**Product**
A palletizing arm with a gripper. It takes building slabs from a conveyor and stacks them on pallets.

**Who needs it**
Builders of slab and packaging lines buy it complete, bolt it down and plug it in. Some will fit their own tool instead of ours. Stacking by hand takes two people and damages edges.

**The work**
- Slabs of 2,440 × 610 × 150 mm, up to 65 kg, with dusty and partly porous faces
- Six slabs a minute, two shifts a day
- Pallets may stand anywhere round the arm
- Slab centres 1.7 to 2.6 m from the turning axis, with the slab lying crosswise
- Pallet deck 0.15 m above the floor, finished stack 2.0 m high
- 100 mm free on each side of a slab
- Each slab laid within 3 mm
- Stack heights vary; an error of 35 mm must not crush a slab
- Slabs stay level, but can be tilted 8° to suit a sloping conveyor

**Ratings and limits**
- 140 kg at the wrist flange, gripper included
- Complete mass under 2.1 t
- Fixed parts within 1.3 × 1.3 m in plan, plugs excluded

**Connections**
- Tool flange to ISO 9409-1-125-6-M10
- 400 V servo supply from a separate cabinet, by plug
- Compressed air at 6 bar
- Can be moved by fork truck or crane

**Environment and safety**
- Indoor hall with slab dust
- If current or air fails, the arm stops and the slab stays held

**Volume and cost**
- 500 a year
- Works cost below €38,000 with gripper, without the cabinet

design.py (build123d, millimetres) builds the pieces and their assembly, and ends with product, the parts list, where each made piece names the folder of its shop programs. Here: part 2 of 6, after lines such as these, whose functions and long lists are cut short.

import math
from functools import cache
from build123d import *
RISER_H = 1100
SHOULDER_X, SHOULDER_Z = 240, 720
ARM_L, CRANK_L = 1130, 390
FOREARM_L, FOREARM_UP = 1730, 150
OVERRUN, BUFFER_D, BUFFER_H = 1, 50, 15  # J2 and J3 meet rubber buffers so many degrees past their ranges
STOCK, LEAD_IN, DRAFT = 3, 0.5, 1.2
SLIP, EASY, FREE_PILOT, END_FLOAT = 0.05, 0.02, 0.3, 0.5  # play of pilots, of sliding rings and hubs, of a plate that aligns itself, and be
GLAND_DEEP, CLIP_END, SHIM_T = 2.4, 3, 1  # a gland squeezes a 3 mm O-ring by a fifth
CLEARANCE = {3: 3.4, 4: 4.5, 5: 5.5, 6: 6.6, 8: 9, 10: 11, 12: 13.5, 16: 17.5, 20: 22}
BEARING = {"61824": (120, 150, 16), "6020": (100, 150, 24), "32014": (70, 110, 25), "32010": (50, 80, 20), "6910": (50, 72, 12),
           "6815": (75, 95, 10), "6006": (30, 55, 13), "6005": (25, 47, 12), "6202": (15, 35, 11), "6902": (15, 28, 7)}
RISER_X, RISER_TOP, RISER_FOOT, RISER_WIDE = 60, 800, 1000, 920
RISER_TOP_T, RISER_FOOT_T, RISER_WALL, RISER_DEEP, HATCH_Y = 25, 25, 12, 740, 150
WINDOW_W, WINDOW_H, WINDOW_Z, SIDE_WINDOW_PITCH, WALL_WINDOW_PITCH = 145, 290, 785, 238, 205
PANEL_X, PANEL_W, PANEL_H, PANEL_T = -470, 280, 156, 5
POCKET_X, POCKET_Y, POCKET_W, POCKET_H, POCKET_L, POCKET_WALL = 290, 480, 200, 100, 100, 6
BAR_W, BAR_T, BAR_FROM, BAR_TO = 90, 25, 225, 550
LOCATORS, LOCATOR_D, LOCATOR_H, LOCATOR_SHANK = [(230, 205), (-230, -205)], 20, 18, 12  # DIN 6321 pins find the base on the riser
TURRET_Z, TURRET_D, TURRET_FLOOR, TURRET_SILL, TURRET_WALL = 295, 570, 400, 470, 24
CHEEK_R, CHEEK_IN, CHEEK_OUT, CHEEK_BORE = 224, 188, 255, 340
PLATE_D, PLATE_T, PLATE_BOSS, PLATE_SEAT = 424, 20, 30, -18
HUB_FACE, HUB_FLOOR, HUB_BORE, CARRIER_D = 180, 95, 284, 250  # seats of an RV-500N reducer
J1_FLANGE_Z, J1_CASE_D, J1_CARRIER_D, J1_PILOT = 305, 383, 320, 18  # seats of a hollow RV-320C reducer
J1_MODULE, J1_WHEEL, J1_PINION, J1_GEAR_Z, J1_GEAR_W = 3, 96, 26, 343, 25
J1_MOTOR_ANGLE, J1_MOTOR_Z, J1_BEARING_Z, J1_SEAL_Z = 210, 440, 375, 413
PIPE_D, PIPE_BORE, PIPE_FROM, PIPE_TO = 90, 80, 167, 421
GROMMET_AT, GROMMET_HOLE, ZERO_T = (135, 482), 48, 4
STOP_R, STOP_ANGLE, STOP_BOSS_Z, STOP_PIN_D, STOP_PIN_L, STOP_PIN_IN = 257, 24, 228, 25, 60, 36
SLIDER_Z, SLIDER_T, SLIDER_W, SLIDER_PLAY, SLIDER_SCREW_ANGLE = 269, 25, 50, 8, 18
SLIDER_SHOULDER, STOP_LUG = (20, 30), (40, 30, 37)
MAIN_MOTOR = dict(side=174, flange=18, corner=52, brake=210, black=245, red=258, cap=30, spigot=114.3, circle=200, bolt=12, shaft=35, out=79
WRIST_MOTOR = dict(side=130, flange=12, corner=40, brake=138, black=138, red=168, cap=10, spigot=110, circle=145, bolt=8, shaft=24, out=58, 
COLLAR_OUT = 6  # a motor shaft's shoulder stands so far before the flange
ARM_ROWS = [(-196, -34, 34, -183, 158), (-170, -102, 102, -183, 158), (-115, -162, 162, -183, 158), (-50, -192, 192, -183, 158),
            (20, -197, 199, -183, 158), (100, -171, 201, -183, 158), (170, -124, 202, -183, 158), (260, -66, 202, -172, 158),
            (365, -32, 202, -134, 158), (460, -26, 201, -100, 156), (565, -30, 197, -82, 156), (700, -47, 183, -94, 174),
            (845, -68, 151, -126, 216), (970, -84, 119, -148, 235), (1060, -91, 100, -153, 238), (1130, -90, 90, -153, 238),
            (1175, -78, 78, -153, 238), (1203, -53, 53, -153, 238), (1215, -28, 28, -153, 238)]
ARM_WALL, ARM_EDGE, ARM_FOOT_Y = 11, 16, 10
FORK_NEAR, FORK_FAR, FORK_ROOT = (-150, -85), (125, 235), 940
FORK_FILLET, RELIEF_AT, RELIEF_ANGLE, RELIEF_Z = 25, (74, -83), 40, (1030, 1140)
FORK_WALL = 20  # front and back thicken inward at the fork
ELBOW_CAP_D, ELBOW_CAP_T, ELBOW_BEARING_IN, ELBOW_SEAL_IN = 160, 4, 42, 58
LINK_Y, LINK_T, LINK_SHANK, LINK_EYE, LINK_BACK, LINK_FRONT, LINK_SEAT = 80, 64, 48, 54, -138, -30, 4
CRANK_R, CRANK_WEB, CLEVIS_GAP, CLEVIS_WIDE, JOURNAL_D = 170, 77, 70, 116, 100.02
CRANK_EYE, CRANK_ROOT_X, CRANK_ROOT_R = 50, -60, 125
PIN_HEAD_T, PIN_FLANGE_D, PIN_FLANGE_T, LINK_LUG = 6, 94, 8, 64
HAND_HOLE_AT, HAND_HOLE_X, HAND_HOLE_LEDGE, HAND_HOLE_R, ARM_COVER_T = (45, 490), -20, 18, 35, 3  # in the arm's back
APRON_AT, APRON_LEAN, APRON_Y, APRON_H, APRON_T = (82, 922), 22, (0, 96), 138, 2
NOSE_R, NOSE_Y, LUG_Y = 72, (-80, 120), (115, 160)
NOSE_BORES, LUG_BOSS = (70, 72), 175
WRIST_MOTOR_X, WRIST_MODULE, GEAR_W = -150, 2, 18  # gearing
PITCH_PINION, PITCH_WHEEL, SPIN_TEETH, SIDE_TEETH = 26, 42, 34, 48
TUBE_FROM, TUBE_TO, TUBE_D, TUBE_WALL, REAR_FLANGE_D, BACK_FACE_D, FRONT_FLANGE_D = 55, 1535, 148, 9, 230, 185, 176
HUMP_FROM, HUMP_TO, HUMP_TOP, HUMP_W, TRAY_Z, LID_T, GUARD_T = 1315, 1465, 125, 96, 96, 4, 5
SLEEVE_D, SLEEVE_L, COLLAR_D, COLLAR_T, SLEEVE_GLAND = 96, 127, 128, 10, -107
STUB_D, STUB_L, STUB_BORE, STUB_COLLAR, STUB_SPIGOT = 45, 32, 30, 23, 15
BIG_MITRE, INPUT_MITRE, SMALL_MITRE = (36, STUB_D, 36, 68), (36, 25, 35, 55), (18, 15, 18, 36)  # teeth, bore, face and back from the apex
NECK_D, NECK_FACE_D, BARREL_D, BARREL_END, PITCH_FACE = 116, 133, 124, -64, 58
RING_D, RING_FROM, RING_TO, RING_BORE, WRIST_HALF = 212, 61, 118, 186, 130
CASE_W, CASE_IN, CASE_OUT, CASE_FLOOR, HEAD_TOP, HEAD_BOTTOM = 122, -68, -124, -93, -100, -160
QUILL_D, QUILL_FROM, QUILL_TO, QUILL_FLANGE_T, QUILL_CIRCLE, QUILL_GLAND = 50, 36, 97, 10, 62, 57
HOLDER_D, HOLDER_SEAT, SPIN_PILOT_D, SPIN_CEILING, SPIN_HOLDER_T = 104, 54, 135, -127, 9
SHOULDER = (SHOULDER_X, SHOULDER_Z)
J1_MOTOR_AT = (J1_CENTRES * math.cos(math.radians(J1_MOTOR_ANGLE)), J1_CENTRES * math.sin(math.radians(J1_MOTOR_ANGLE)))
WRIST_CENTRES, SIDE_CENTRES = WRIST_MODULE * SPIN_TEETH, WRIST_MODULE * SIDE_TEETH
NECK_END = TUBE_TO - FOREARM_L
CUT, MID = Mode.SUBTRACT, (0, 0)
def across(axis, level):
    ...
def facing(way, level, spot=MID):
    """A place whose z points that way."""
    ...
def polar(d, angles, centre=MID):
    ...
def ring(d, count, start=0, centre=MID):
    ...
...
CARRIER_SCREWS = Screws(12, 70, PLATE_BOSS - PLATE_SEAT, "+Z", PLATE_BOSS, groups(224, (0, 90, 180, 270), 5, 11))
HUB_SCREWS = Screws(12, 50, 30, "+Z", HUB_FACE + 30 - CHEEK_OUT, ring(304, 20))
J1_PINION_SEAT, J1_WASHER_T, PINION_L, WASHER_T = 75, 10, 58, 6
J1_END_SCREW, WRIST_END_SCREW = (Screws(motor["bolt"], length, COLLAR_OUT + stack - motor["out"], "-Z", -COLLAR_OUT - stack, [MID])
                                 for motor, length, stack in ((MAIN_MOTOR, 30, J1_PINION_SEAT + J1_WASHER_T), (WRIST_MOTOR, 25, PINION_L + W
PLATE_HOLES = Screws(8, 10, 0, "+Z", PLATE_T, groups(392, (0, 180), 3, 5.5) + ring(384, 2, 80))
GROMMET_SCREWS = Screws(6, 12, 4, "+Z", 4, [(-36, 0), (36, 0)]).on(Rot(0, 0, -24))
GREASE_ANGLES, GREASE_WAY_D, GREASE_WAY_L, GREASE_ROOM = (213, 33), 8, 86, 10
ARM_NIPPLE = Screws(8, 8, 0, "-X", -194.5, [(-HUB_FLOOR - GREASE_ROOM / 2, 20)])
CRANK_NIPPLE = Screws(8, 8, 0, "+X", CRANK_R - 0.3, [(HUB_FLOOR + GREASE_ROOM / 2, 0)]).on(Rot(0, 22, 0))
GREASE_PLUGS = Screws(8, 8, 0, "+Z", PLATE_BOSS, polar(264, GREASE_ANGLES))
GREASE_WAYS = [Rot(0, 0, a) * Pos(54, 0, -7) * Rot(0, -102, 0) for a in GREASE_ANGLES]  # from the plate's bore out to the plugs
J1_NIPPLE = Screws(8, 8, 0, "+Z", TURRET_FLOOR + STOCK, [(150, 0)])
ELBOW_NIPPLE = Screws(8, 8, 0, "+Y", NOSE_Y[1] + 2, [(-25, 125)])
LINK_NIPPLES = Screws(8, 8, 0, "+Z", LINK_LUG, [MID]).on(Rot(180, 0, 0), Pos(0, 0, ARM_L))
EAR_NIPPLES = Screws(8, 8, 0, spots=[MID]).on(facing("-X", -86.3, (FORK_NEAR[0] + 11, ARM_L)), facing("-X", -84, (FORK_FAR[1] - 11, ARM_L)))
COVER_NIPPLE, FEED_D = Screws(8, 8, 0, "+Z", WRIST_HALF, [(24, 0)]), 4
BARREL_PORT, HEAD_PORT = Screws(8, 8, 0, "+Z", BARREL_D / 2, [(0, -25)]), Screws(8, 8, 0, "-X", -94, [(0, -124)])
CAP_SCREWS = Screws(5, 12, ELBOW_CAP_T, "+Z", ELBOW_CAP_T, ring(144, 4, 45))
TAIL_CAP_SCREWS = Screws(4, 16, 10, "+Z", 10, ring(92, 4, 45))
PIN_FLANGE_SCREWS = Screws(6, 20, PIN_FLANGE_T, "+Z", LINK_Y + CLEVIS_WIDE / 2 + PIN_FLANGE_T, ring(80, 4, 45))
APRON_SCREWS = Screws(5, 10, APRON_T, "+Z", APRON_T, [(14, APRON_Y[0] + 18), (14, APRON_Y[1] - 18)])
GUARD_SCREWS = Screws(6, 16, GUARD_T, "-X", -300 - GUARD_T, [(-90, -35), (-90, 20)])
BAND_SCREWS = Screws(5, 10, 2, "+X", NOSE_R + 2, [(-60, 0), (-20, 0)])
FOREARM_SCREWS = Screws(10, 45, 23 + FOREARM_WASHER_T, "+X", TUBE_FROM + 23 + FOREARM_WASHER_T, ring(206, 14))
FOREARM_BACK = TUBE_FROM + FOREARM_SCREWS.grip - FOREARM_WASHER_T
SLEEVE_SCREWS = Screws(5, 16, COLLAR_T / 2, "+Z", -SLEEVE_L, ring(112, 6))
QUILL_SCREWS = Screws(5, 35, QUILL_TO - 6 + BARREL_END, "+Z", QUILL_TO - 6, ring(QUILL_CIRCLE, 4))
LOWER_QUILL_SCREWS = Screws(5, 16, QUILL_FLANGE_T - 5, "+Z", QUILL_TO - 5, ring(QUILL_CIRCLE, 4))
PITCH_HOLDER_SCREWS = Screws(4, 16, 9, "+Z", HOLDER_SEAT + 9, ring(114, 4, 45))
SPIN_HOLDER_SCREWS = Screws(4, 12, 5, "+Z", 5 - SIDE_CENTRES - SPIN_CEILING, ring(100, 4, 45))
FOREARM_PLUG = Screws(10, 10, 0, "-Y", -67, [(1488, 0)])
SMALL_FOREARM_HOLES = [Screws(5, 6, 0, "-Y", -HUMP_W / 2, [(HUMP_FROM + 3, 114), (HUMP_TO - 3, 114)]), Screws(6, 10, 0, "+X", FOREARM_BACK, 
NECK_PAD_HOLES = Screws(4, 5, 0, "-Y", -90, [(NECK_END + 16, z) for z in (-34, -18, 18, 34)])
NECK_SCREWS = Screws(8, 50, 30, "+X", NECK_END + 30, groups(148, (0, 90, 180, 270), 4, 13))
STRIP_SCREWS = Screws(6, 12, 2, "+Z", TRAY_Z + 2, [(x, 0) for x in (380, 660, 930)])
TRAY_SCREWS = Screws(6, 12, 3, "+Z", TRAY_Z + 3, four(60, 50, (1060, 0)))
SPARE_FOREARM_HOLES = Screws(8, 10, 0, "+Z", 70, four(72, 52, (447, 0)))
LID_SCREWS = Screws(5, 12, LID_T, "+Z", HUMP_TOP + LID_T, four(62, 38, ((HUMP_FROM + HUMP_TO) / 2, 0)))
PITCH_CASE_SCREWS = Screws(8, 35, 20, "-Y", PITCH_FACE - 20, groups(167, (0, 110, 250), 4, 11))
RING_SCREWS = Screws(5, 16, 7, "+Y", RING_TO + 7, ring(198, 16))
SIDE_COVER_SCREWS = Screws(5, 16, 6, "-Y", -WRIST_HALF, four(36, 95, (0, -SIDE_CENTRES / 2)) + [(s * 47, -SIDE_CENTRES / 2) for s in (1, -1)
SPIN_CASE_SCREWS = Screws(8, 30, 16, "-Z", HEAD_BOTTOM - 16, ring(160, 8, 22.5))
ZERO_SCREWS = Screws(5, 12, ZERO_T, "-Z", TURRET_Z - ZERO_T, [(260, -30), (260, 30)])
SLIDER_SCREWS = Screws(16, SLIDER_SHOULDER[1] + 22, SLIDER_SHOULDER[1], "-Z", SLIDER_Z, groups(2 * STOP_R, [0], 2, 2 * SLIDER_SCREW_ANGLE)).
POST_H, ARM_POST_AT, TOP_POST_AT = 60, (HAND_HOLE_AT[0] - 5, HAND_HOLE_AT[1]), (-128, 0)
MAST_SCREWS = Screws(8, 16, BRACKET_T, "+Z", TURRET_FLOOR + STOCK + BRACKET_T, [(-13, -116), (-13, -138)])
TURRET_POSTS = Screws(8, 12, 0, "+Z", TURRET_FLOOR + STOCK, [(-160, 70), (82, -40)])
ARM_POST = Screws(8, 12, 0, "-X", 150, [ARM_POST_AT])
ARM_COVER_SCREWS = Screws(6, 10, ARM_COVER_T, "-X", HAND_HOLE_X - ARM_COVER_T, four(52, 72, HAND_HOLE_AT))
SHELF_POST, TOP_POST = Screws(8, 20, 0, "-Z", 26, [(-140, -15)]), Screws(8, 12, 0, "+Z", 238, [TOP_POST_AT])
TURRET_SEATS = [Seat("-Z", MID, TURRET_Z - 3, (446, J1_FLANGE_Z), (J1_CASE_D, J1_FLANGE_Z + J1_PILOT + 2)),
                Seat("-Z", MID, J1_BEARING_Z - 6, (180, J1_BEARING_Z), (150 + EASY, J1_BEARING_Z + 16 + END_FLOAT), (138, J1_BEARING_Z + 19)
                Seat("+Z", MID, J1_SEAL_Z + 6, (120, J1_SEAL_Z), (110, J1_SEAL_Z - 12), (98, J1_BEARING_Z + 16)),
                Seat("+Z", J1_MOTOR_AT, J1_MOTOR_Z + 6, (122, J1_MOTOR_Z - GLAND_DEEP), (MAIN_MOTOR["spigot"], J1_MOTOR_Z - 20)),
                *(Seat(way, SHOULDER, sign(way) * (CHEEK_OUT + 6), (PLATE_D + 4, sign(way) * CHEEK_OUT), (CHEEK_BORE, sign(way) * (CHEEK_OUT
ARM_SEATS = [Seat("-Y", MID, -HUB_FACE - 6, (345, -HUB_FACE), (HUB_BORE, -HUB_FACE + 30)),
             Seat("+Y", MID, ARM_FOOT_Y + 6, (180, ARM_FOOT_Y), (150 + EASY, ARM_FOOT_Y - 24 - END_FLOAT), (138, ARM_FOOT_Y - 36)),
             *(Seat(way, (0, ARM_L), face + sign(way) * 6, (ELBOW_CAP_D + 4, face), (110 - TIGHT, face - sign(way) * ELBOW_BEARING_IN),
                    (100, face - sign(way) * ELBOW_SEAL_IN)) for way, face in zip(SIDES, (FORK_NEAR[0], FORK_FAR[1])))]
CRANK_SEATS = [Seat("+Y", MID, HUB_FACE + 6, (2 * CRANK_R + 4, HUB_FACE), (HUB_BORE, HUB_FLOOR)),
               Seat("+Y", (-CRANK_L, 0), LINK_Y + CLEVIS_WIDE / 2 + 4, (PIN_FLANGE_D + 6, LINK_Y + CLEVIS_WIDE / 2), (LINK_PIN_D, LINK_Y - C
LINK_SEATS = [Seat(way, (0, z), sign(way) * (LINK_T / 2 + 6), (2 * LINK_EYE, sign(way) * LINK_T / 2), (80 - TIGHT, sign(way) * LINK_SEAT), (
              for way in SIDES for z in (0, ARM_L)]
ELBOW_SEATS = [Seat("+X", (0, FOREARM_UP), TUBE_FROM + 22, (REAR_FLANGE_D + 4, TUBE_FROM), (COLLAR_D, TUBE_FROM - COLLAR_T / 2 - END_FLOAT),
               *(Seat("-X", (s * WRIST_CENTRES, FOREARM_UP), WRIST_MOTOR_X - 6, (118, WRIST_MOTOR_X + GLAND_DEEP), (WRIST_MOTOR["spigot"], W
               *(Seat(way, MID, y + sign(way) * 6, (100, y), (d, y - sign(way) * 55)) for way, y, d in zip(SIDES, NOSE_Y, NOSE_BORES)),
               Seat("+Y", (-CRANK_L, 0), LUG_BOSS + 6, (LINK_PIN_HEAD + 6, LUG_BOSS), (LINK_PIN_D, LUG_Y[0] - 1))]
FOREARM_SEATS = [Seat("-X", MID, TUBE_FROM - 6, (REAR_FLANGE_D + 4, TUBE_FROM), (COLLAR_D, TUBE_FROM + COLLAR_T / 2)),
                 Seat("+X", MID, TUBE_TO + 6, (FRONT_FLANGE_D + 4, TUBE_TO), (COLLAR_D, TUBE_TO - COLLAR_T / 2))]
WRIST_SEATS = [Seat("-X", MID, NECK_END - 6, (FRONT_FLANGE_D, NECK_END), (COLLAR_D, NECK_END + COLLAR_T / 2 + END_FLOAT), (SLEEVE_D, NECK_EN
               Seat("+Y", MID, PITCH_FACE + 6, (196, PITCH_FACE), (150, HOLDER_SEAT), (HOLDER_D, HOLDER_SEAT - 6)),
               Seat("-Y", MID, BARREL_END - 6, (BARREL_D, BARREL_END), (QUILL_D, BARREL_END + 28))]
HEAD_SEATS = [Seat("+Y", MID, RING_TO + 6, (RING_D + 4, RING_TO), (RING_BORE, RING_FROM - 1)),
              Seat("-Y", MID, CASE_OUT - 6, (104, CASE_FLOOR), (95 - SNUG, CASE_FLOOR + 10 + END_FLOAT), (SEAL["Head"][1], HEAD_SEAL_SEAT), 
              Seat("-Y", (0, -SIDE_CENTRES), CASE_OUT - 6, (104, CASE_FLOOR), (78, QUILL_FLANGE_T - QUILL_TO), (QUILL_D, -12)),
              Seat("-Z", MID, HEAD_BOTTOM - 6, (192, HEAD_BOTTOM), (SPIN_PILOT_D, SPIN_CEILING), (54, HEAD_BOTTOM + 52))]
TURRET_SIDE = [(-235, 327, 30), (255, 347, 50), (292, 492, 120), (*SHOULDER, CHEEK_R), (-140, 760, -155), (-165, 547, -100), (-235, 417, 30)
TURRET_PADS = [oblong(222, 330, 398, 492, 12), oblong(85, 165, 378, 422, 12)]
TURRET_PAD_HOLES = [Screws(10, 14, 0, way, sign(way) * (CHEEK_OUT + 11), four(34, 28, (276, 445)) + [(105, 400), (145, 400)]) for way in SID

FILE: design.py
@cache
def turret_body():
    side = CHEEK_OUT + STOCK
    with BuildPart() as body:
        drafted("Y", TURRET_SIDE, 0, -side, side, edge=9)
        spun("Z", [(0, 280), (560, 280), (900, 410, 220), (1120, 720), (1120, 1000), (0, 1000)], mode=Mode.INTERSECT)
        prism("Z", rounded([(-254, -190, 24), (70, -280, 300), (600, -280), (600, 280), (-20, 280, 200), (-255, 135), (-259, 0, 900)], 40), 280, 1000, Mode.INTERSECT)
        spun("Z", [(0, TURRET_Z), (TURRET_D, TURRET_Z, 4), (TURRET_D, TURRET_Z + 38, 8), (400, TURRET_Z + 52), (0, TURRET_Z + 52)])
        for s in (-1, 1):
            for pad in TURRET_PADS:
                drafted("Y", pad, s * (side - 30), s * (CHEEK_OUT + 11), edge=3, draft=5)
        drafted("Y", oblong(230, 304, TURRET_Z + 1, TURRET_Z + 40, 4), 0, -100, 100, edge=3)  # lug over the zero plate
        drafted("Y", oblong(-130, -86, 364, 412, 10), -250, -208, edge=3, draft=3, mode=CUT)
        block(0, 500, -300, 300, SHOULDER_Z + CHEEK_R - 5, 1000, CUT)  # a flat on each cheek, to stand on while it is milled
    return body.part


@cache
def turret_room():
    x, y = J1_MOTOR_AT
    with BuildPart() as pockets:  # inside the cheeks and under the sill
        prism("Y", belt(TURRET_SIDE, TURRET_WALL), TURRET_WALL - CHEEK_OUT, CHEEK_OUT - TURRET_WALL)
        spun("Z", [(0, TURRET_FLOOR + STOCK), (370, TURRET_FLOOR + STOCK), (420, 348), (640, 348), (860, 428, 200), (1070, 730), (1070, 1000), (0, 1000)], mode=Mode.INTERSECT)
        prism("Z", rounded([(-62, -215), (30, -240), (500, -240), (500, 240), (-30, 240), (-232, 125), (-232, 12), (-62, 12)], 15), 280, 1000, Mode.INTERSECT)
        rods("Y", PLATE_D, -300, 300, [SHOULDER], CUT)
    with BuildPart() as room:
        prism("Y", rounded([(-240, TURRET_FLOOR + STOCK), (315, TURRET_FLOOR + STOCK), (400, 520), (-240, 520)], 25), -CHEEK_IN, CHEEK_IN)
        prism("Z", rounded([(-240, y + 100), (x + 96, y + 100, 60), (x + 96, -200), (450, -200), (450, 200), (-130, 200), (-240, 115)], 15), 380, 540, Mode.INTERSECT)
        prism("X", oblong(-CHEEK_IN, CHEEK_IN, TURRET_SILL, 1000, 35), -150, 500)
        prism("Z", oblong(x - 150, x + 130, y - 97, y + 120, 20), J1_MOTOR_Z + STOCK, 900)
        spun("Z", [(0, 280), (440, 280), (440, J1_FLANGE_Z - STOCK), (J1_CASE_D - 6, J1_FLANGE_Z - STOCK), (J1_CASE_D - 6, J1_FLANGE_Z + J1_PILOT + 2), (340, J1_BEARING_Z - STOCK),
                   (144, J1_BEARING_Z - STOCK), (144, J1_BEARING_Z + 13), (92, J1_BEARING_Z + 13), (92, J1_SEAL_Z + 20), (0, J1_SEAL_Z + 20)])
        spun("Z", [(0, 330), (36, 330), (44, 338), (108, 338), (108, 355), (156, 359), (156, 408), (108, 412), (108, 460), (0, 460)], [J1_MOTOR_AT])
        add(pockets.part)
        spun("Z", [(92, TURRET_FLOOR), (140, TURRET_FLOOR), (136, J1_SEAL_Z + STOCK, 3), (92, J1_SEAL_Z + STOCK)], mode=CUT)
        with Locations(FRONT_STOP):  # a shelf on two ribs
            prism("Y", oblong(SILL_PAD, SILL_PAD + 24, 116, 205, 5), SILL_BUFFER_Y[0] - 38, SILL_BUFFER_Y[1] + 78, CUT)
            for middle in SILL_BUFFER_Y:
                block(SILL_PAD + 10, SILL_PAD + 125, middle - 10, middle + 10, 124, 195, CUT)
        with Locations(REAR_STOP):
            prism("Y", rounded([(BUFFER_H, -262), (52, -262), (42, -212), (BUFFER_H, -205)], 4), -CHEEK_OUT + 20, DOG_Y + 27, CUT)
            prism("Y", sharp([(BUFFER_H + 4, -385), (120, -360), (46, -250), (BUFFER_H + 4, -250)]), DOG_Y - 10, DOG_Y + 10, CUT)
        with Locations(CRANK_STOP):
            bosses("Z", BUFFER_D + 6, -185, 0, [MID], mode=CUT)
        rods("Y", CHEEK_BORE - 2 * STOCK, -290, 290, [SHOULDER])
        rods("Y", CHEEK_BORE + 4, -CHEEK_OUT + 24, CHEEK_OUT - 24, [SHOULDER])
        rods("Y", GROMMET_HOLE, -290, 290, [GROMMET_AT])
    return room.part


def make_turret():
    x, y = J1_MOTOR_AT
    with BuildPart() as part:
        add(turret_body())
        add(turret_room(), mode=CUT)
        prism("Z", oblong(x - 89, x + 89, y - 89, y + 89, 10), J1_MOTOR_Z, J1_MOTOR_Z + 10, CUT)
        bore(*TURRET_SEATS)
        tap(J1_CASE_SCREWS, MAIN_MOTOR_SCREWS.on(J1_MOTOR), CHEEK_SCREWS.on(*CHEEKS), GROMMET_SCREWS.on(*GROMMETS), TURRET_POSTS, MAST_SCREWS, ZERO_SCREWS, TURRET_BUFFERS)
        tap(SLIDER_SCREWS)
        holes(SLIDER_SCREWS.places, SLIDER_SHOULDER[0], 0, SLIDER_SCREWS.grip)
        for pad in TURRET_PAD_HOLES:
            port(pad, 42)
        port(J1_NIPPLE, 50)
    return part.part


@cache
def motor_plate_body():
    with BuildPart() as body:
        spun("Z", [(108, PLATE_SEAT - 7), (280, PLATE_SEAT - 7), (290, -10), (CHEEK_BORE + 5, -10), (CHEEK_BORE + 7, -STOCK), (PLATE_D, -STOCK),
                   (PLATE_D - 1.5, PLATE_T, 2), (292, PLATE_T, 3), (282, PLATE_BOSS + STOCK), (108, PLATE_BOSS + STOCK), (105, -STOCK)])
    return body.part


PLATE_SEATS = [Seat("+Z", MID, PLATE_BOSS + 6, (290, PLATE_BOSS), (122, PLATE_BOSS - GLAND_DEEP), (MAIN_MOTOR["spigot"], PLATE_SEAT - 1)),
               Seat("-Z", MID, PLATE_SEAT - 10, (290, PLATE_SEAT - 4), (CARRIER_D, PLATE_SEAT), (122, PLATE_SEAT + GLAND_DEEP))]


def make_motor_plate():
    with BuildPart() as part:
        add(motor_plate_body())
        spun("Z", [(CHEEK_BORE - FREE_PILOT, -20), (500, -20), (500, 0), (CHEEK_BORE - FREE_PILOT, 0)], mode=CUT)
        bore(*PLATE_SEATS)
        clear(CHEEK_SCREWS, sunk=12)
        clear(CARRIER_SCREWS)
        tap(MAIN_MOTOR_SCREWS.on(Pos(0, 0, PLATE_BOSS)), PLATE_HOLES)
        port(GREASE_PLUGS, 20)
        holes(GREASE_WAYS, GREASE_WAY_D, 0, GREASE_WAY_L)
    return part.part


def arm_loft(rows, edge, count):
    """A smooth box through rows, widest at the parting y = 0."""
    lean, sections = math.tan(math.radians(DRAFT + 0.4)), []
    for z, x0, x1, y0, y1 in even(rows, count):
        corners = [(x0 - y0 * lean, y0), (x1 + y0 * lean, y0), (x1, 0, 900), (x1 - y1 * lean, y1), (x0 + y1 * lean, y1), (x0, 0, 900)]
        sections.append(Pos(0, 0, z) * belt(rounded(corners, edge)).outer_wire())
    return Solid.make_loft(sections)


def crank_relief(wall=0):
    """The foot is cut back on the far side, where the crank turns."""
    swept = rounded([(-300, 150), (88, 150), (-66, 425), (-300, 425)], 20)
    drafted("Y", [(x, z, r + 11 + wall) for x, z, r in swept], 300, ARM_FOOT_Y + STOCK - wall, mode=CUT)
    prism("X", belt(rounded([(ARM_FOOT_Y + STOCK, -300), (300, -300), (300, 235), (ARM_FOOT_Y + STOCK, 195, 70)], 20), -wall), -300, 300, CUT)


ARM_BOSSES = [(-16, 946), (84, 940)]
SPARE_ARM_HOLES = Screws(10, 25, 0, "-Y", -153, ARM_BOSSES)
ARM_WINDOW = oblong(85, 180, 28, 125, 25)  # the harness enters here
DOG_OUTLINE = rounded([(-34, -DOG_R), (0, -DOG_R), (0, -180), (-76, -172)], 6)


def hand_hole(inset, corner=22):
    """The recess for the arm's cover, or an outline so far inside it."""
    return belt(rounded(four(65, 85, HAND_HOLE_AT), corner), inset)


@cache
def lower_arm_body():
    with BuildPart() as body:
        add(arm_loft(ARM_ROWS, ARM_EDGE, 32))
        crank_relief()
        bosses("Y", 30, -125, -153, ARM_BOSSES)
        drafted("Y", oblong(-60, 2, 228, 252, 8), -150, -200, edge=3, draft=2)  # lug of the zero mark
        with Locations(DOG):
            drafted("Y", DOG_OUTLINE, DOG_Y + 26, DOG_Y - 22, edge=3)
    return body.part


@cache
def lower_arm_room():
    w = ARM_WALL
    rows = [(-180, -40, 40, -170, 147), (-115, -148, 148, -171, 147)] + [(z, x0 + w + 1, x1 - w, y0 + w, y1 - w) for z, x0, x1, y0, y1 in ARM_ROWS[3:13]]
    rows += [(z, x0 + FORK_WALL, x1 - FORK_WALL, y0 + w, y1 - w) for z, x0, x1, y0, y1 in ARM_ROWS[13:15]]
    with BuildPart() as room:
        add(arm_loft(rows, 10, 20))
        crank_relief(w + STOCK)
        rods("Y", 420, -200, -HUB_FACE + 36, mode=CUT)
        rods("Y", HUB_BORE + 30, -200, -HUB_FLOOR + w, mode=CUT)
        rods("Y", 184, ARM_FOOT_Y - 32, 20, mode=CUT)
        holes(ARM_NIPPLE.places, 26, 0, 50)
        spun("Y", [(0, -210), (HUB_BORE - 6, -210), (HUB_BORE - 6, -HUB_FACE + 28), (HUB_BORE + 3, -HUB_FACE + 28), (HUB_BORE + 3, -HUB_FLOOR, 4), (0, -HUB_FLOOR)])
        bosses("X", 24, 195, ARM_POST.places[0].position.X, [ARM_POST_AT], mode=CUT)
        prism("X", hand_hole(-w), -40, HAND_HOLE_X + 16, CUT)
        prism("X", hand_hole(HAND_HOLE_LEDGE, HAND_HOLE_LEDGE + HAND_HOLE_R), -40, 10)
        prism("X", hand_hole(0), -45, HAND_HOLE_X)
        rods("Y", 132, -50, 40)
        prism("Z", ARM_WINDOW, 130, 260)
        prism("X", rounded([(FORK_NEAR[1], 1260), (FORK_NEAR[1], 1040), (-40, 1015), (-5, FORK_ROOT), (FORK_FAR[0], FORK_ROOT, FORK_FILLET), (FORK_FAR[0], 1260)], 10), -150, 180)
        with Locations(Pos(*RELIEF_AT) * Rot(0, 0, -RELIEF_ANGLE)):  # clears the forearm's flange
            prism("X", rounded([(0, RELIEF_Z[0], FORK_FILLET), (50, RELIEF_Z[0]), (50, RELIEF_Z[1]), (0, RELIEF_Z[1])], 3), -10, 65)
        rods("Y", 88, -180, 265, [(0, ARM_L)])
        rods("Y", 110 - 2 * STOCK, FORK_FAR[1] - ELBOW_BEARING_IN + STOCK, 265, [(0, ARM_L)])
        rods("Y", 134, FORK_FAR[0] + 14, FORK_FAR[1] - ELBOW_SEAL_IN - 8, [(0, ARM_L)])
        block(-100, 150, FORK_FAR[0], FORK_FAR[1], BACK_STOP_Z - 6, BACK_STOP_Z + 6, CUT)
        prism("X", oblong(FORK_FAR[0] - 25, FORK_FAR[0] + 8, 1034, 1056, 5), 64, 125, CUT)  # lug inside the far ear
        with Locations(APRON):  # ledge
            block(-2, 40, *APRON_Y, -16, 0, CUT)
    return room.part


def make_lower_arm():
    with BuildPart() as part:
        add(lower_arm_body())
        add(lower_arm_room(), mode=CUT)
        bore(*ARM_SEATS)
        tap(HUB_SCREWS.on(HUBS[0]), CAP_SCREWS.on(*EARS), SPARE_ARM_HOLES, ARM_POST, ARM_COVER_SCREWS, ARM_BUFFER, APRON_SCREWS.on(APRON))
        port(ARM_NIPPLE, 58)
        port(EAR_NIPPLES, 36)
    return part.part


CRANK_PAD, CRANK_LUG = Rot(0, -8, 0), Rot(0, 14, 0)
CRANK_PAD_HOLES = Screws(6, 8, 0, "+X", CRANK_R + 6, [(114, -9), (114, 9)]).on(CRANK_PAD)


@cache
def crank_body():
    near, far = LINK_Y - CLEVIS_WIDE / 2, LINK_Y + CLEVIS_WIDE / 2
    with BuildPart() as body:
        drafted("Y", [(-CRANK_L, 0, CRANK_EYE), (CRANK_ROOT_X, 0, CRANK_ROOT_R)], CRANK_WEB, far + 2, edge=5)
        drafted("Y", [(-CRANK_L, 0, CRANK_EYE), (-258, 0, 80)], CRANK_WEB, near + 2, edge=5)
        spun("Y", [(0, ARM_FOOT_Y - 27), (JOURNAL_D + 6, ARM_FOOT_Y - 27), (JOURNAL_D + 8, ARM_FOOT_Y - STOCK), (114, ARM_FOOT_Y - STOCK), (118, CRANK_WEB, 8),
                   (2 * CRANK_R, CRANK_WEB), (2 * CRANK_R - 5, HUB_FACE + STOCK), (0, HUB_FACE + STOCK)])
        with Locations(CRANK_PAD):
            drafted("Y", oblong(CRANK_R - 20, CRANK_R + 6, -26, 26, 6), CRANK_WEB, 136, edge=3)
        with Locations(CRANK_LUG):  # lug of the zero mark
            drafted("Y", oblong(CRANK_R - 20, CRANK_R + 26, -30, 30, 6), 144, HUB_FACE - 2, edge=3)
    return body.part


@cache
def crank_room():
    with BuildPart() as room:
        prism("Z", oblong(-CRANK_L - 90, -CRANK_L + 165, LINK_Y - CLEVIS_GAP / 2, LINK_Y + CLEVIS_GAP / 2, 12), -130, 130)
        prism("X", oblong(CRANK_WEB + 14, LINK_Y + CLEVIS_GAP / 2 + 8, -62, 62, 12), -CRANK_L + 140, -CRANK_R)
        spun("Y", [(0, 220), (HUB_BORE - 5, 220), (HUB_BORE - 10, HUB_FLOOR + STOCK, 4), (76, HUB_FLOOR + STOCK), (62, 8, 15), (0, 8)])
    return room.part


def make_crank():
    with BuildPart() as part:
        add(crank_body())
        add(crank_room(), mode=CUT)
        end = ARM_FOOT_Y - BEARING["6020"][2]
        spun("Y", [(0, -30), (130, -30), (130, ARM_FOOT_Y), (JOURNAL_D, ARM_FOOT_Y), (JOURNAL_D, end + LEAD_IN), (JOURNAL_D - 2 * LEAD_IN, end), (0, end)], mode=CUT)
        bore(*CRANK_SEATS)
        tap(HUB_SCREWS.on(HUBS[1]), CRANK_PAD_HOLES, PIN_FLANGE_SCREWS.on(LINK_PIN))
        port(CRANK_NIPPLE, 32)
    return part.part


@cache
def link_body():
    outline = [(0, 0, LINK_EYE), (LINK_FRONT + 150, 235, -150), (LINK_FRONT + 150, ARM_L - 235, -150), (0, ARM_L, LINK_EYE),
               (LINK_BACK + 200, ARM_L - 215, 200), (LINK_BACK + 200, 215, 200)]
    with BuildPart() as body:
        drafted("Y", outline, 0, -LINK_SHANK / 2, LINK_SHANK / 2, edge=7, draft=2)
        for s in (-1, 1):
            drafted("Y", oblong(LINK_BACK + 15, LINK_FRONT - 15, 245, ARM_L - 235, 32), s * (LINK_SHANK / 2 + 2), s * 8, edge=8, draft=12, mode=CUT)
            bosses("Y", 2 * LINK_EYE - 5, s * 15, s * (LINK_T / 2 + STOCK), [MID, (0, ARM_L)])
        for z in (-LINK_LUG, ARM_L + LINK_LUG - 20):
            drafted("Y", oblong(-14, 14, z, z + 20, 5), 0, -14, 14, edge=3)
        spun("Y", [(0, -40), (70, -40), (64, 0), (70, 40), (0, 40)], [MID, (0, ARM_L)], CUT)
    return body.part


def make_link():
    with BuildPart() as part:
        add(link_body())
        bore(*LINK_SEATS)
        tap(TAIL_CAP_SCREWS.on(TAIL_CAP), LINK_NIPPLES)
        holes(LINK_NIPPLES.places, FEED_D, 0, LINK_LUG / 2)
    return part.part


SHELF_BOSSES, GEAR_CASE_PLUG = [(-268, 20), (-221, 20)], Screws(10, 10, 0, "-Y", -122, [(-23, 165)])
SPARE_ELBOW_HOLES = Screws(8, 10, 0, "-Y", -126, SHELF_BOSSES)
SMALL_ELBOW_HOLES = [Screws(6, 8, 0, "-Y", -140, [(-139, z) for z in (105, 170, 204)] + [(-125, 204)]), Screws(6, 8, 0, "-Y", -144, [(-113, 115), (-113, 130)]),
                     Screws(5, 6, 0, "-Y", -118, [(38, FOREARM_UP + z) for z in (-30, -16, 16, 30)])]


def gear_case_section(x, half, z0, z1, radius):
    """Top and bottom fall away from the parting at y = 0."""
    fall = half * math.tan(math.radians(DRAFT + 0.2))
    corners = [(-half, z0 + fall), (0, z0, 150), (half, z0 + fall), (half, z1 - fall), (0, z1, 150), (-half, z1 - fall)]
    return across("X", x) * belt(rounded(corners, radius)).outer_wire()


@cache
def elbow_housing_body():
    near, far = NOSE_Y[0] - 2, NOSE_Y[1] + 2
    sections = [(WRIST_MOTOR_X - 7, 140, 58, 235, 24), (-115, 140, 54, 235, 30), (30, 98, 52, 240, 86)]
    with BuildPart() as body:
        add(Solid.make_loft([gear_case_section(*section) for section in sections], ruled=True))
        spun("X", [(0, 8), (160, 8), (REAR_FLANGE_D, 22, 5), (REAR_FLANGE_D, TUBE_FROM + 7), (0, TUBE_FROM + 7)], [(0, FOREARM_UP)])
        drafted("Y", oblong(WRIST_MOTOR_X - 5.5, TUBE_FROM + 5, -100, 400, 10), 0, -150, 150, mode=Mode.INTERSECT)
        bosses("Y", 36, -80, -122, [(-23, 165)], edge=4)
        drafted("Y", oblong(-130, -94, 92, 142, 6), -110, -144, edge=2, draft=3)
        drafted("Y", oblong(27, 50, FOREARM_UP - 40, FOREARM_UP + 40, 4), -100, -118, edge=1, draft=3)
        for y, out in ((near, -1), (far, 1)):  # room for the fork's ears
            spun("Y", [(0, y), (192, y), (197, y + 100 * out), (0, y + 100 * out)], mode=CUT)
        drafted("Y", [(0, 0, NOSE_R), (-10, 90, 55), (-105, 75, 25)], 0, near, far)
        drafted("Y", [(-CRANK_L, 0, 52), (-208, -42, 22), (-138, 52, 14), (-190, 84, -40)], LUG_Y[0], LUG_Y[1] + 2, edge=6)
        bosses("Y", 88, LUG_Y[1] - 5, LUG_BOSS + 2, [(-CRANK_L, 0)])
        with Locations(OPEN_STOP):
            drafted("Y", oblong(-50, 0.7, -28, 28, 7), LUG_Y[0], BACK_STOP_Y + 27, edge=2)
        drafted("Y", rounded([(-215, -66), (0, -66), (0, 70), (-148, 70), (-148, 42), (-322, 42), (-322, 22)], 8), 60, NOSE_Y[1])
        prism("X", oblong(-112, 70, 26, 44, 4), -296, -90)
        block(-102, -88, -115, near, 24, 46, CUT)  # the shelf clears the near ear with the arms wide open
        drafted("Y", rounded([(-300, -58), (-275, -58), (-138, 22), (-138, 72), (-152, 72), (-152, 46), (-300, 46)], 5), -100, -120, edge=3)
        prism("X", oblong(-110, -72, -54, 42, 5), -300, -278)
        bosses("Y", 28, -110, -126, SHELF_BOSSES)
        bosses("Z", 24, 225, TOP_POST.places[0].position.Z, [TOP_POST_AT])
    return body.part

@cache
def elbow_housing_room():
    with BuildPart() as room:
        drafted("Y", rounded([(-208, -48), (-96, -48), (-96, 24), (-294, 24)], 10), 55, LUG_Y[0] - 7, draft=2)
        prism("X", [(-WRIST_CENTRES, FOREARM_UP, 44), (WRIST_CENTRES, FOREARM_UP, 44)], WRIST_MOTOR_X + 14, -66)
        drafted("Y", rounded([(-100, 48), (-42, 48), (-20, 66), (-20, 105), (-100, 120)], 12), 0, -56, 96, edge=8)
        rods("X", WRIST_MOTOR["spigot"] - 2 * STOCK, WRIST_MOTOR_X - 20, WRIST_MOTOR_X + 30, [(s * WRIST_CENTRES, FOREARM_UP) for s in (-1, 1)])
        spun("X", [(0, -118), (150, -118, 12), (156, 0, 12), (SLEEVE_D - 6, 0), (SLEEVE_D - 6, 90), (0, 90)], [(0, FOREARM_UP)])
        spun("Y", [(0, -110), (64, -110), (64, NOSE_Y[0] + 50), (100, NOSE_Y[0] + 50, 8), (100, NOSE_Y[1] - 50, 8), (64, NOSE_Y[1] - 50), (64, 150), (0, 150)])
    return room.part


def make_elbow_housing():
    with BuildPart() as part:
        add(elbow_housing_body())
        add(elbow_housing_room(), mode=CUT)
        block(WRIST_MOTOR_X - 10, WRIST_MOTOR_X, -150, 150, 82, 250, CUT)
        bore(*ELBOW_SEATS)
        tap(FOREARM_SCREWS.on(Pos(0, 0, FOREARM_UP)), WRIST_MOTOR_SCREWS.on(*WRIST_MOTORS), GUARD_SCREWS, BAND_SCREWS.on(BAND),
            SPARE_ELBOW_HOLES, *SMALL_ELBOW_HOLES, SHELF_POST, TOP_POST, ELBOW_BUFFER)
        port(GEAR_CASE_PLUG, 60)
        port(ELBOW_NIPPLE, 60)
    return part.part


def back_face(d, level):
    """The seat of a flange's screw heads."""
    spun("X", [(d, level), (d + 80, level), (d + 80, level + 10), (d, level + 10)], mode=CUT)


def ridge(x, half):
    return across("X", x) * belt(rounded([(-44, 8), (44, 8), (half, 46), (36, 84), (-36, 84), (-half, 46)], 7)).outer_wire()


def keel(x, half):
    return across("X", x) * belt(rounded([(-28, -52), (28, -52), (half, -36), (44, -8), (-44, -8), (-half, -36)], 7)).outer_wire()


@cache
def forearm_body():
    with BuildPart() as body:
        spun("X", [(0, TUBE_FROM - STOCK), (REAR_FLANGE_D, TUBE_FROM - STOCK), (REAR_FLANGE_D, TUBE_FROM + 24, 3), (182, TUBE_FROM + 28, 6), (TUBE_D, 195, 300),
                   (TUBE_D, 1265, 200), (130, 1335, 200), (128, TUBE_TO - 34, 6), (FRONT_FLANGE_D, TUBE_TO - 27, 3), (FRONT_FLANGE_D, TUBE_TO + STOCK), (0, TUBE_TO + STOCK)])
        hump = [(1150, 30, 8), (1515, 30, 8), (1515, 82), (HUMP_TO + 4, HUMP_TOP + STOCK), (HUMP_FROM - 4, HUMP_TOP + STOCK)]
        drafted("Y", rounded(hump, 14), 0, -HUMP_W / 2, HUMP_W / 2, edge=4)
        add(Solid.make_loft([ridge(1250, 47), ridge(1310, 72), ridge(1480, 72), ridge(1511, 60)], ruled=True))
        add(Solid.make_loft([keel(1290, 50), keel(1350, 68), keel(1480, 68), keel(1511, 62)], ruled=True))
        bosses("Y", 20, -58, FOREARM_PLUG.places[0].position.Y, [(FOREARM_PLUG.places[0].position.X, 0)], edge=1)
        bosses("Z", 18, 60, TRAY_Z + 2, [(p.position.X, p.position.Y) for p in STRIP_SCREWS.places])
        bosses("Z", 20, 30, TRAY_Z + 2, [(p.position.X, p.position.Y) for p in TRAY_SCREWS.places])
        bosses("Z", 22, 25, 70, [(p.position.X, p.position.Y) for p in SPARE_FOREARM_HOLES.places])
    return body.part


@cache
def forearm_room():
    inside = TUBE_D - 2 * TUBE_WALL
    with BuildPart() as room:
        spun("X", [(0, 20), (94, 20), (94, TUBE_FROM + 21), (158, TUBE_FROM + 34, 6), (inside, 195, 300), (inside, 1262, 200), (112, 1332, 200),
                   (110, TUBE_TO - 38), (94, TUBE_TO - 23), (94, TUBE_TO + 35), (0, TUBE_TO + 35)])
        prism("Z", oblong(HUMP_FROM + 8, HUMP_TO - 8, -31, 31, 12), 64, 160)  # junction room for the tool's lines
        rods("X", 28, 1215, HUMP_FROM + 30, [(14, 91)])
    return room.part


def make_forearm():
    with BuildPart() as part:
        add(forearm_body())
        add(forearm_room(), mode=CUT)
        block(1280, 1500, -60, 60, HUMP_TOP, 140, CUT)
        block(300, 1150, -70, 70, TRAY_Z, 110, CUT)
        bore(*FOREARM_SEATS)
        back_face(BACK_FACE_D, FOREARM_BACK)
        clear(FOREARM_SCREWS)
        tap(NECK_SCREWS.on(Pos(FOREARM_L, 0, 0)), STRIP_SCREWS, TRAY_SCREWS, SPARE_FOREARM_HOLES, LID_SCREWS, SLEEVE_SCREWS.on(*SHAFT_ENDS), *SMALL_FOREARM_HOLES)
        port(FOREARM_PLUG, 20)
    return part.part


@cache
def wrist_housing_body():
    with BuildPart() as body:
        spun("X", [(0, NECK_END - 6), (170, NECK_END - 6), (170, NECK_END + 31, 3), (NECK_D, NECK_END + 38, 6), (NECK_D - 1, -10), (0, -10)])
        spun("Y", [(0, BARREL_END - 6), (BARREL_D, BARREL_END - 6, 20), (BARREL_D, PITCH_FACE - 28, 8), (190, PITCH_FACE - 21, 3), (190, PITCH_FACE + 6), (0, PITCH_FACE + 6)])
        plan = [(NECK_END - 4.5, -120), (-90, -120), (-90, BARREL_END - 4), (120, BARREL_END - 4), (120, PITCH_FACE + 4.5), (-120, PITCH_FACE + 4.5), (-120, 120), (NECK_END - 4.5, 120)]
        drafted("Z", rounded(plan, 8), 0, -110, 110, mode=Mode.INTERSECT)
        drafted("Z", oblong(NECK_END + 4, NECK_END + 27, NECK_PAD_HOLES.places[0].position.Y, -60, 4), 0, -44, 44, edge=2)
    return body.part


@cache
def wrist_housing_room():
    with BuildPart() as room:
        spun("X", [(0, NECK_END - 30), (SLEEVE_D - 6, NECK_END - 30), (SLEEVE_D - 6, NECK_END + 55), (SLEEVE_D + 3, NECK_END + 58), (SLEEVE_D + 3, -32), (0, -32)])
        spun("Y", [(0, -95), (QUILL_D - 6, -95), (QUILL_D - 6, BARREL_END + 26), (60, BARREL_END + 26), (62, BARREL_END + 14), (99.5, BARREL_END + 14, 3), (99.5, 90), (0, 90)])
    return room.part


def make_wrist_housing():
    with BuildPart() as part:
        add(wrist_housing_body())
        add(wrist_housing_room(), mode=CUT)
        bore(*WRIST_SEATS)
        back_face(NECK_FACE_D, NECK_END + NECK_SCREWS.grip)
        clear(NECK_SCREWS)
        clear(PITCH_CASE_SCREWS, sunk=10)
        tap(QUILL_SCREWS.on(QUILLS[0]), PITCH_HOLDER_SCREWS.on(PITCH_HOLDER), NECK_PAD_HOLES)
        port(BARREL_PORT, 16)
    return part.part


CASE_OUTLINE = rounded([(-CASE_W / 2, HEAD_BOTTOM + 2), (CASE_W / 2, HEAD_BOTTOM + 2), (CASE_W / 2, 18, 60), (42, 60), (-42, 60), (-CASE_W / 2, 18, 60)], 10)


@cache
def wrist_head_body():
    near, far, bottom = CASE_OUT - 4, RING_TO + 4.5, HEAD_BOTTOM - 4
    front = [(near, bottom), (far, bottom), (far, 120), (RING_FROM, 120), (RING_FROM, HEAD_TOP), (CASE_IN, HEAD_TOP), (CASE_IN, 59.8, 9), (near, 59.8)]
    with BuildPart() as body:
        drafted("Y", CASE_OUTLINE, near - 2, CASE_IN + 1, edge=6, draft=0)
        drafted("Z", rounded([(-59, -135), (59, -135), (94, -55), (94, 55), (67, 130), (-67, 130), (-94, 55), (-94, -55)], 22), bottom - 2, HEAD_TOP + 1, edge=14)
        drafted("Y", [(0, 0, RING_D / 2), (-160, -112, -86), (-62, -146, 12), (62, -146, 12), (160, -112, -86)], far + 2, RING_FROM - 1, edge=6)
        drafted("X", rounded(front, 4), 0, -110, 110, mode=Mode.INTERSECT)  # all faces draw from the parting at x = 0
        spun("Y", [(0, -80), (62, -80), (62, -1, 12), (0, 0)], [(0, -SIDE_CENTRES)])
    return body.part


@cache
def wrist_head_room():
    with BuildPart() as room:
        rods("Y", RING_BORE - 2 * STOCK, RING_FROM - 5, 150)
        rods("Y", 98, -150, CASE_FLOOR - STOCK, [MID, (0, -SIDE_CENTRES)])
        rods("Y", 76, -100, CASE_IN + 5)
        rods("Y", QUILL_D - 6, -100, -32, [(0, -SIDE_CENTRES)])
        spun("Z", [(0, -190), (129, -190), (129, SPIN_CEILING - STOCK), (48, SPIN_CEILING - STOCK), (48, HEAD_BOTTOM + 49), (0, HEAD_BOTTOM + 49)])
    return room.part


def make_wrist_head():
    with BuildPart() as part:
        add(wrist_head_body())
        add(wrist_head_room(), mode=CUT)
        block(-120, 120, -140, CASE_OUT, -180, 80, CUT)
        bore(*HEAD_SEATS)
        tap(RING_SCREWS, SIDE_COVER_SCREWS, SPIN_CASE_SCREWS, LOWER_QUILL_SCREWS.on(QUILLS[1]), SPIN_HOLDER_SCREWS.on(SPIN_HOLDER))
        port(HEAD_PORT, 72)
    return part.part


# ================================================================ riser and base fittings
SIDE_Y = RISER_WIDE / 2 - 5 - RISER_WALL
WALL_TOP = RISER_H - RISER_TOP_T
SOCKETS = [facing("-X", PANEL_X - PANEL_T, (y, 81)) for y in (-85, -30)]
SOCKET_PITCHES = (130, 83)  # Han 24B bulkhead housing for power and 10B for signals: neither takes the other's hood
SOCKET_SCREWS = Screws(4, 8, 4, "-X", PANEL_X - PANEL_T - 4, [s for p, pitch in zip(SOCKETS, SOCKET_PITCHES) for s in four(16, pitch / 2, (p.position.Y, p.position.Z))])
BATTERY_BOX = facing("-X", PANEL_X - PANEL_T, (62, 100))
BATTERY_SCREWS = Screws(4, 12, PANEL_T, "-Z", -PANEL_T, [(0, -34), (0, 34)])
BATTERY_LID_SCREW = Screws(4, 16, 6, "+Z", 71, [MID])
AIR_INLET, EARTH_STUD = facing("-X", PANEL_X - PANEL_T, (35, 38)), Screws(6, 16, 0, "-X", PANEL_X - PANEL_T, [(85, 38)])


def windows(axis, pitch):
    for u in row(pitch, 3):
        prism(axis, oblong(u - WINDOW_W / 2, u + WINDOW_W / 2, WINDOW_Z - WINDOW_H / 2, WINDOW_Z + WINDOW_H / 2, 20), 0, RISER_WALL, CUT)


def make_riser_foot():
    with BuildPart() as part:
        prism("Z", oblong(-RISER_FOOT / 2, RISER_FOOT / 2, -RISER_WIDE / 2, RISER_WIDE / 2, 6), 0, RISER_FOOT_T)
        prism("Z", oblong(-280, 280, -360, 360, 60), 0, RISER_FOOT_T, CUT)
        rods("Z", 26, 0, RISER_FOOT_T, [(x, y) for x in row(880, 2) for y in row(360, 3)], CUT)  # floor anchors
    return part.part


def make_riser_side():
    foot, top = RISER_FOOT / 2 - 6, RISER_TOP / 2 - 6
    with BuildPart() as part:
        prism("Y", sharp([(-foot, RISER_FOOT_T), (foot, RISER_FOOT_T), (top, WALL_TOP), (-top, WALL_TOP)]), 0, RISER_WALL)
        windows("Y", SIDE_WINDOW_PITCH)
    return part.part


def make_riser_wall():
    with BuildPart() as part:
        block(0, RISER_WALL, -SIDE_Y, SIDE_Y, RISER_FOOT_T, WALL_TOP)
        windows("X", WALL_WINDOW_PITCH)
        prism("X", oblong(-260, -15, 135, 275, 20), 0, RISER_WALL, CUT)
    return part.part


def make_riser_top():
    with BuildPart() as part:
        prism("Z", oblong(RISER_X - RISER_TOP / 2, RISER_X + RISER_TOP / 2, -RISER_WIDE / 2, RISER_WIDE / 2, 6), -RISER_TOP_T, 0)
        prism("Z", oblong(-260, 200, -HATCH_Y, HATCH_Y, 50), -RISER_TOP_T, 0, CUT)  # reaches the drain, the ties and the screws under the base
        rods("Z", LOCATOR_SHANK, -RISER_TOP_T, 0, LOCATORS, CUT)
        tap(BASE_SCREWS)
    return part.part


def make_pocket_bar():
    with BuildPart() as part:
        block(-BAR_W / 2, BAR_W / 2, BAR_FROM, BAR_TO, 0, BAR_T)
        clear(POCKET_SCREWS)
        tap(EYEBOLT)
    return part.part


def make_fork_pocket():
    outline = oblong(-POCKET_W / 2, POCKET_W / 2, -POCKET_H / 2, POCKET_H / 2, 2 * POCKET_WALL)
    with BuildPart() as part:
        prism("X", outline, -POCKET_L / 2, POCKET_L / 2)
        prism("X", belt(outline, POCKET_WALL), -POCKET_L / 2, POCKET_L / 2, CUT)
    return part.part


def make_connector_panel():
    with BuildPart() as part:
        prism("X", oblong(-PANEL_W / 2, PANEL_W / 2, 2, PANEL_H, 6), PANEL_X - PANEL_T, PANEL_X)
        for place, pitch in zip(SOCKETS, SOCKET_PITCHES):
            prism("X", rounded(four(17.5, pitch / 2 - 9, (place.position.Y, place.position.Z)), 3), PANEL_X - PANEL_T, PANEL_X, CUT)
        holes([BATTERY_BOX], 14, 0, PANEL_T)
        holes([AIR_INLET], 14, 0, PANEL_T)
        clear(PANEL_SCREWS)
        clear(BATTERY_SCREWS.on(BATTERY_BOX))
        tap(SOCKET_SCREWS, EARTH_STUD)
    return part.part


def slider_slot(middle, half, width):
    """A round-ended arc on the stop's circle."""
    angles = (middle - half, middle, middle + half)
    outer, inner = (polar(2 * STOP_R + s * width, angles) for s in (1, -1))
    tips = [polar(width, [a + turn], *polar(2 * STOP_R, [a]))[0] for a, turn in zip(angles[::2], (-90, 90))]
    return Face(Wire([Edge.make_three_point_arc(*arc) for arc in (outer, (outer[2], tips[1], inner[2]), inner[::-1], (inner[0], tips[0], outer[0]))]))


def make_stop_slider():
    """The shoulder screws end its travel; J1's peak torque puts 15 kN on each."""
    with BuildPart() as part:
        prism("Z", slider_slot(0, SLIDER_SCREW_ANGLE + SLIDER_PLAY + 2, SLIDER_W), SLIDER_Z, SLIDER_Z + SLIDER_T)
        for middle in (-SLIDER_SCREW_ANGLE, SLIDER_SCREW_ANGLE):
            prism("Z", slider_slot(middle, SLIDER_PLAY, SLIDER_SHOULDER[0] + 0.4), SLIDER_Z, SLIDER_Z + SLIDER_T, CUT)
    return part.part


def make_stop_lug():
    deep, wide, high = STOP_LUG
    with BuildPart() as part:
        block(STOP_R - deep / 2, STOP_R + deep / 2, -wide / 2, wide / 2, SLIDER_Z - high, SLIDER_Z)
    return part.part


def make_cable_pipe():
    with BuildPart() as part:
        turned(PIPE_FROM, [(PIPE_D - SLIP, PIPE_TO)], [(PIPE_BORE, PIPE_TO)], chamfer=1)
    return part.part


# ================================================================ gears, shafts and pins
def make_centre_gear():
    hub = J1_BEARING_Z - J1_GEAR_Z
    with BuildPart() as part:
        turned(0, [(J1_MODULE * (J1_WHEEL + 2), J1_GEAR_W), (129, hub)], [(120 + SLIP, hub)])
        spur_teeth(J1_MODULE, J1_WHEEL, 0, J1_GEAR_W)
        clear(CENTRE_GEAR_SCREWS.on(Pos(0, 0, -J1_GEAR_Z)), sunk=11)
    return part.part


def keyed_gear(module, teeth, band, hub, *bores):
    """A spur gear with teeth over a band of its hub, which stands on z = 0; the first of its bores is keyed."""
    (shaft, _), (_, length) = bores[0], bores[-1]
    turned(0, [(hub, band[0]), (module * (teeth + 2), band[1])] + [(hub, length)] * (length > band[1]), list(bores))
    spur_teeth(module, teeth, *band)
    keyway(shaft, 0, length)


J1_PINION_L, SMALL_HUB_L, SIDE_GEAR_L = J1_MOTOR_Z - COLLAR_OUT - J1_GEAR_Z + 1, SMALL_MITRE[3] - SMALL_MITRE[2], GEAR_W + 3
J1_PINION_BAND, PITCH_PINION_BAND, SPIN_PINION_BAND = (J1_PINION_L - J1_GEAR_W - 2, J1_PINION_L), (PINION_L - GEAR_W - 1, PINION_L), (15, 17 + GEAR_W)
PITCH_GEAR_BAND, SPIN_GEAR_BAND, SIDE_GEAR_BAND = (STUB_L - GEAR_W, STUB_L), (5, 5 + GEAR_W), (3, SIDE_GEAR_L)
DRIVER_HOLES, DRIVER_HOLE_D = [facing("+Z", SIDE_GEAR_L, s) for s in ring(QUILL_CIRCLE, 4, 35)], 15  # to reach the quills' screws


def make_turret_pinion():
    with BuildPart() as part:
        keyed_gear(J1_MODULE, J1_PINION, J1_PINION_BAND, 58, (MAIN_MOTOR["shaft"], J1_PINION_SEAT), (45, J1_PINION_L))
    return part.part


def make_pitch_pinion():
    with BuildPart() as part:
        keyed_gear(WRIST_MODULE, PITCH_PINION, PITCH_PINION_BAND, 40, (WRIST_MOTOR["shaft"], PINION_L))
    return part.part


def make_spin_pinion():
    with BuildPart() as part:
        keyed_gear(WRIST_MODULE, SPIN_TEETH, SPIN_PINION_BAND, 40, (WRIST_MOTOR["shaft"], PINION_L))
    return part.part


def make_pitch_gear():
    with BuildPart() as part:
        keyed_gear(WRIST_MODULE, PITCH_WHEEL, PITCH_GEAR_BAND, 56, (STUB_D, STUB_L))
    return part.part


def make_spin_gear():
    with BuildPart() as part:
        keyed_gear(WRIST_MODULE, SPIN_TEETH, SPIN_GEAR_BAND, 28, (15, SMALL_HUB_L), (28, SPIN_GEAR_BAND[1]))
    return part.part


def make_side_gear():
    with BuildPart() as part:
        keyed_gear(WRIST_MODULE, SIDE_TEETH, SIDE_GEAR_BAND, 28, (15, SIDE_GEAR_L))
        holes(DRIVER_HOLES, DRIVER_HOLE_D, 0, GEAR_W)
    return part.part


def make_turret_end_washer():
    with BuildPart() as part:
        turned(0, [(44, J1_WASHER_T)], [(CLEARANCE[J1_END_SCREW.size], J1_WASHER_T)])
    return part.part


def make_wrist_end_washer():
    with BuildPart() as part:
        turned(0, [(34, WASHER_T)])
        rods("Z", CLEARANCE[WRIST_END_SCREW.size], 0, WASHER_T, mode=CUT)
    return part.part


# Each drive shaft is two tubes. The pitch shaft's halves are screwed together round a sealed bearing, which centres them and steadies the spin shaft.
SHAFT_MIDDLE = -SLEEVE_L - (TUBE_TO - TUBE_FROM) / 2
SPIN_SEAT = STUB_L - BEARING["6202"][2]
STUB_SEAL_SEAT, SLEEVE_SEAL_SEAT = SPIN_SEAT - 3, -SLEEVE_L - 7
# A shim behind each mitre gear sets its mounting distance and the backlash; a second one, under its circlip, takes up what is left
SPIN_CLIP, MITRE_CLIP = STUB_L + SMALL_HUB_L + SHIM_T, SMALL_MITRE[2] - SHIM_T
LARGE_KEY, SPIN_KEY = (1, 19), (STUB_L + 2, STUB_L + 16)


def tube_bore(tube):
    return tube[0] - 2 * tube[1]
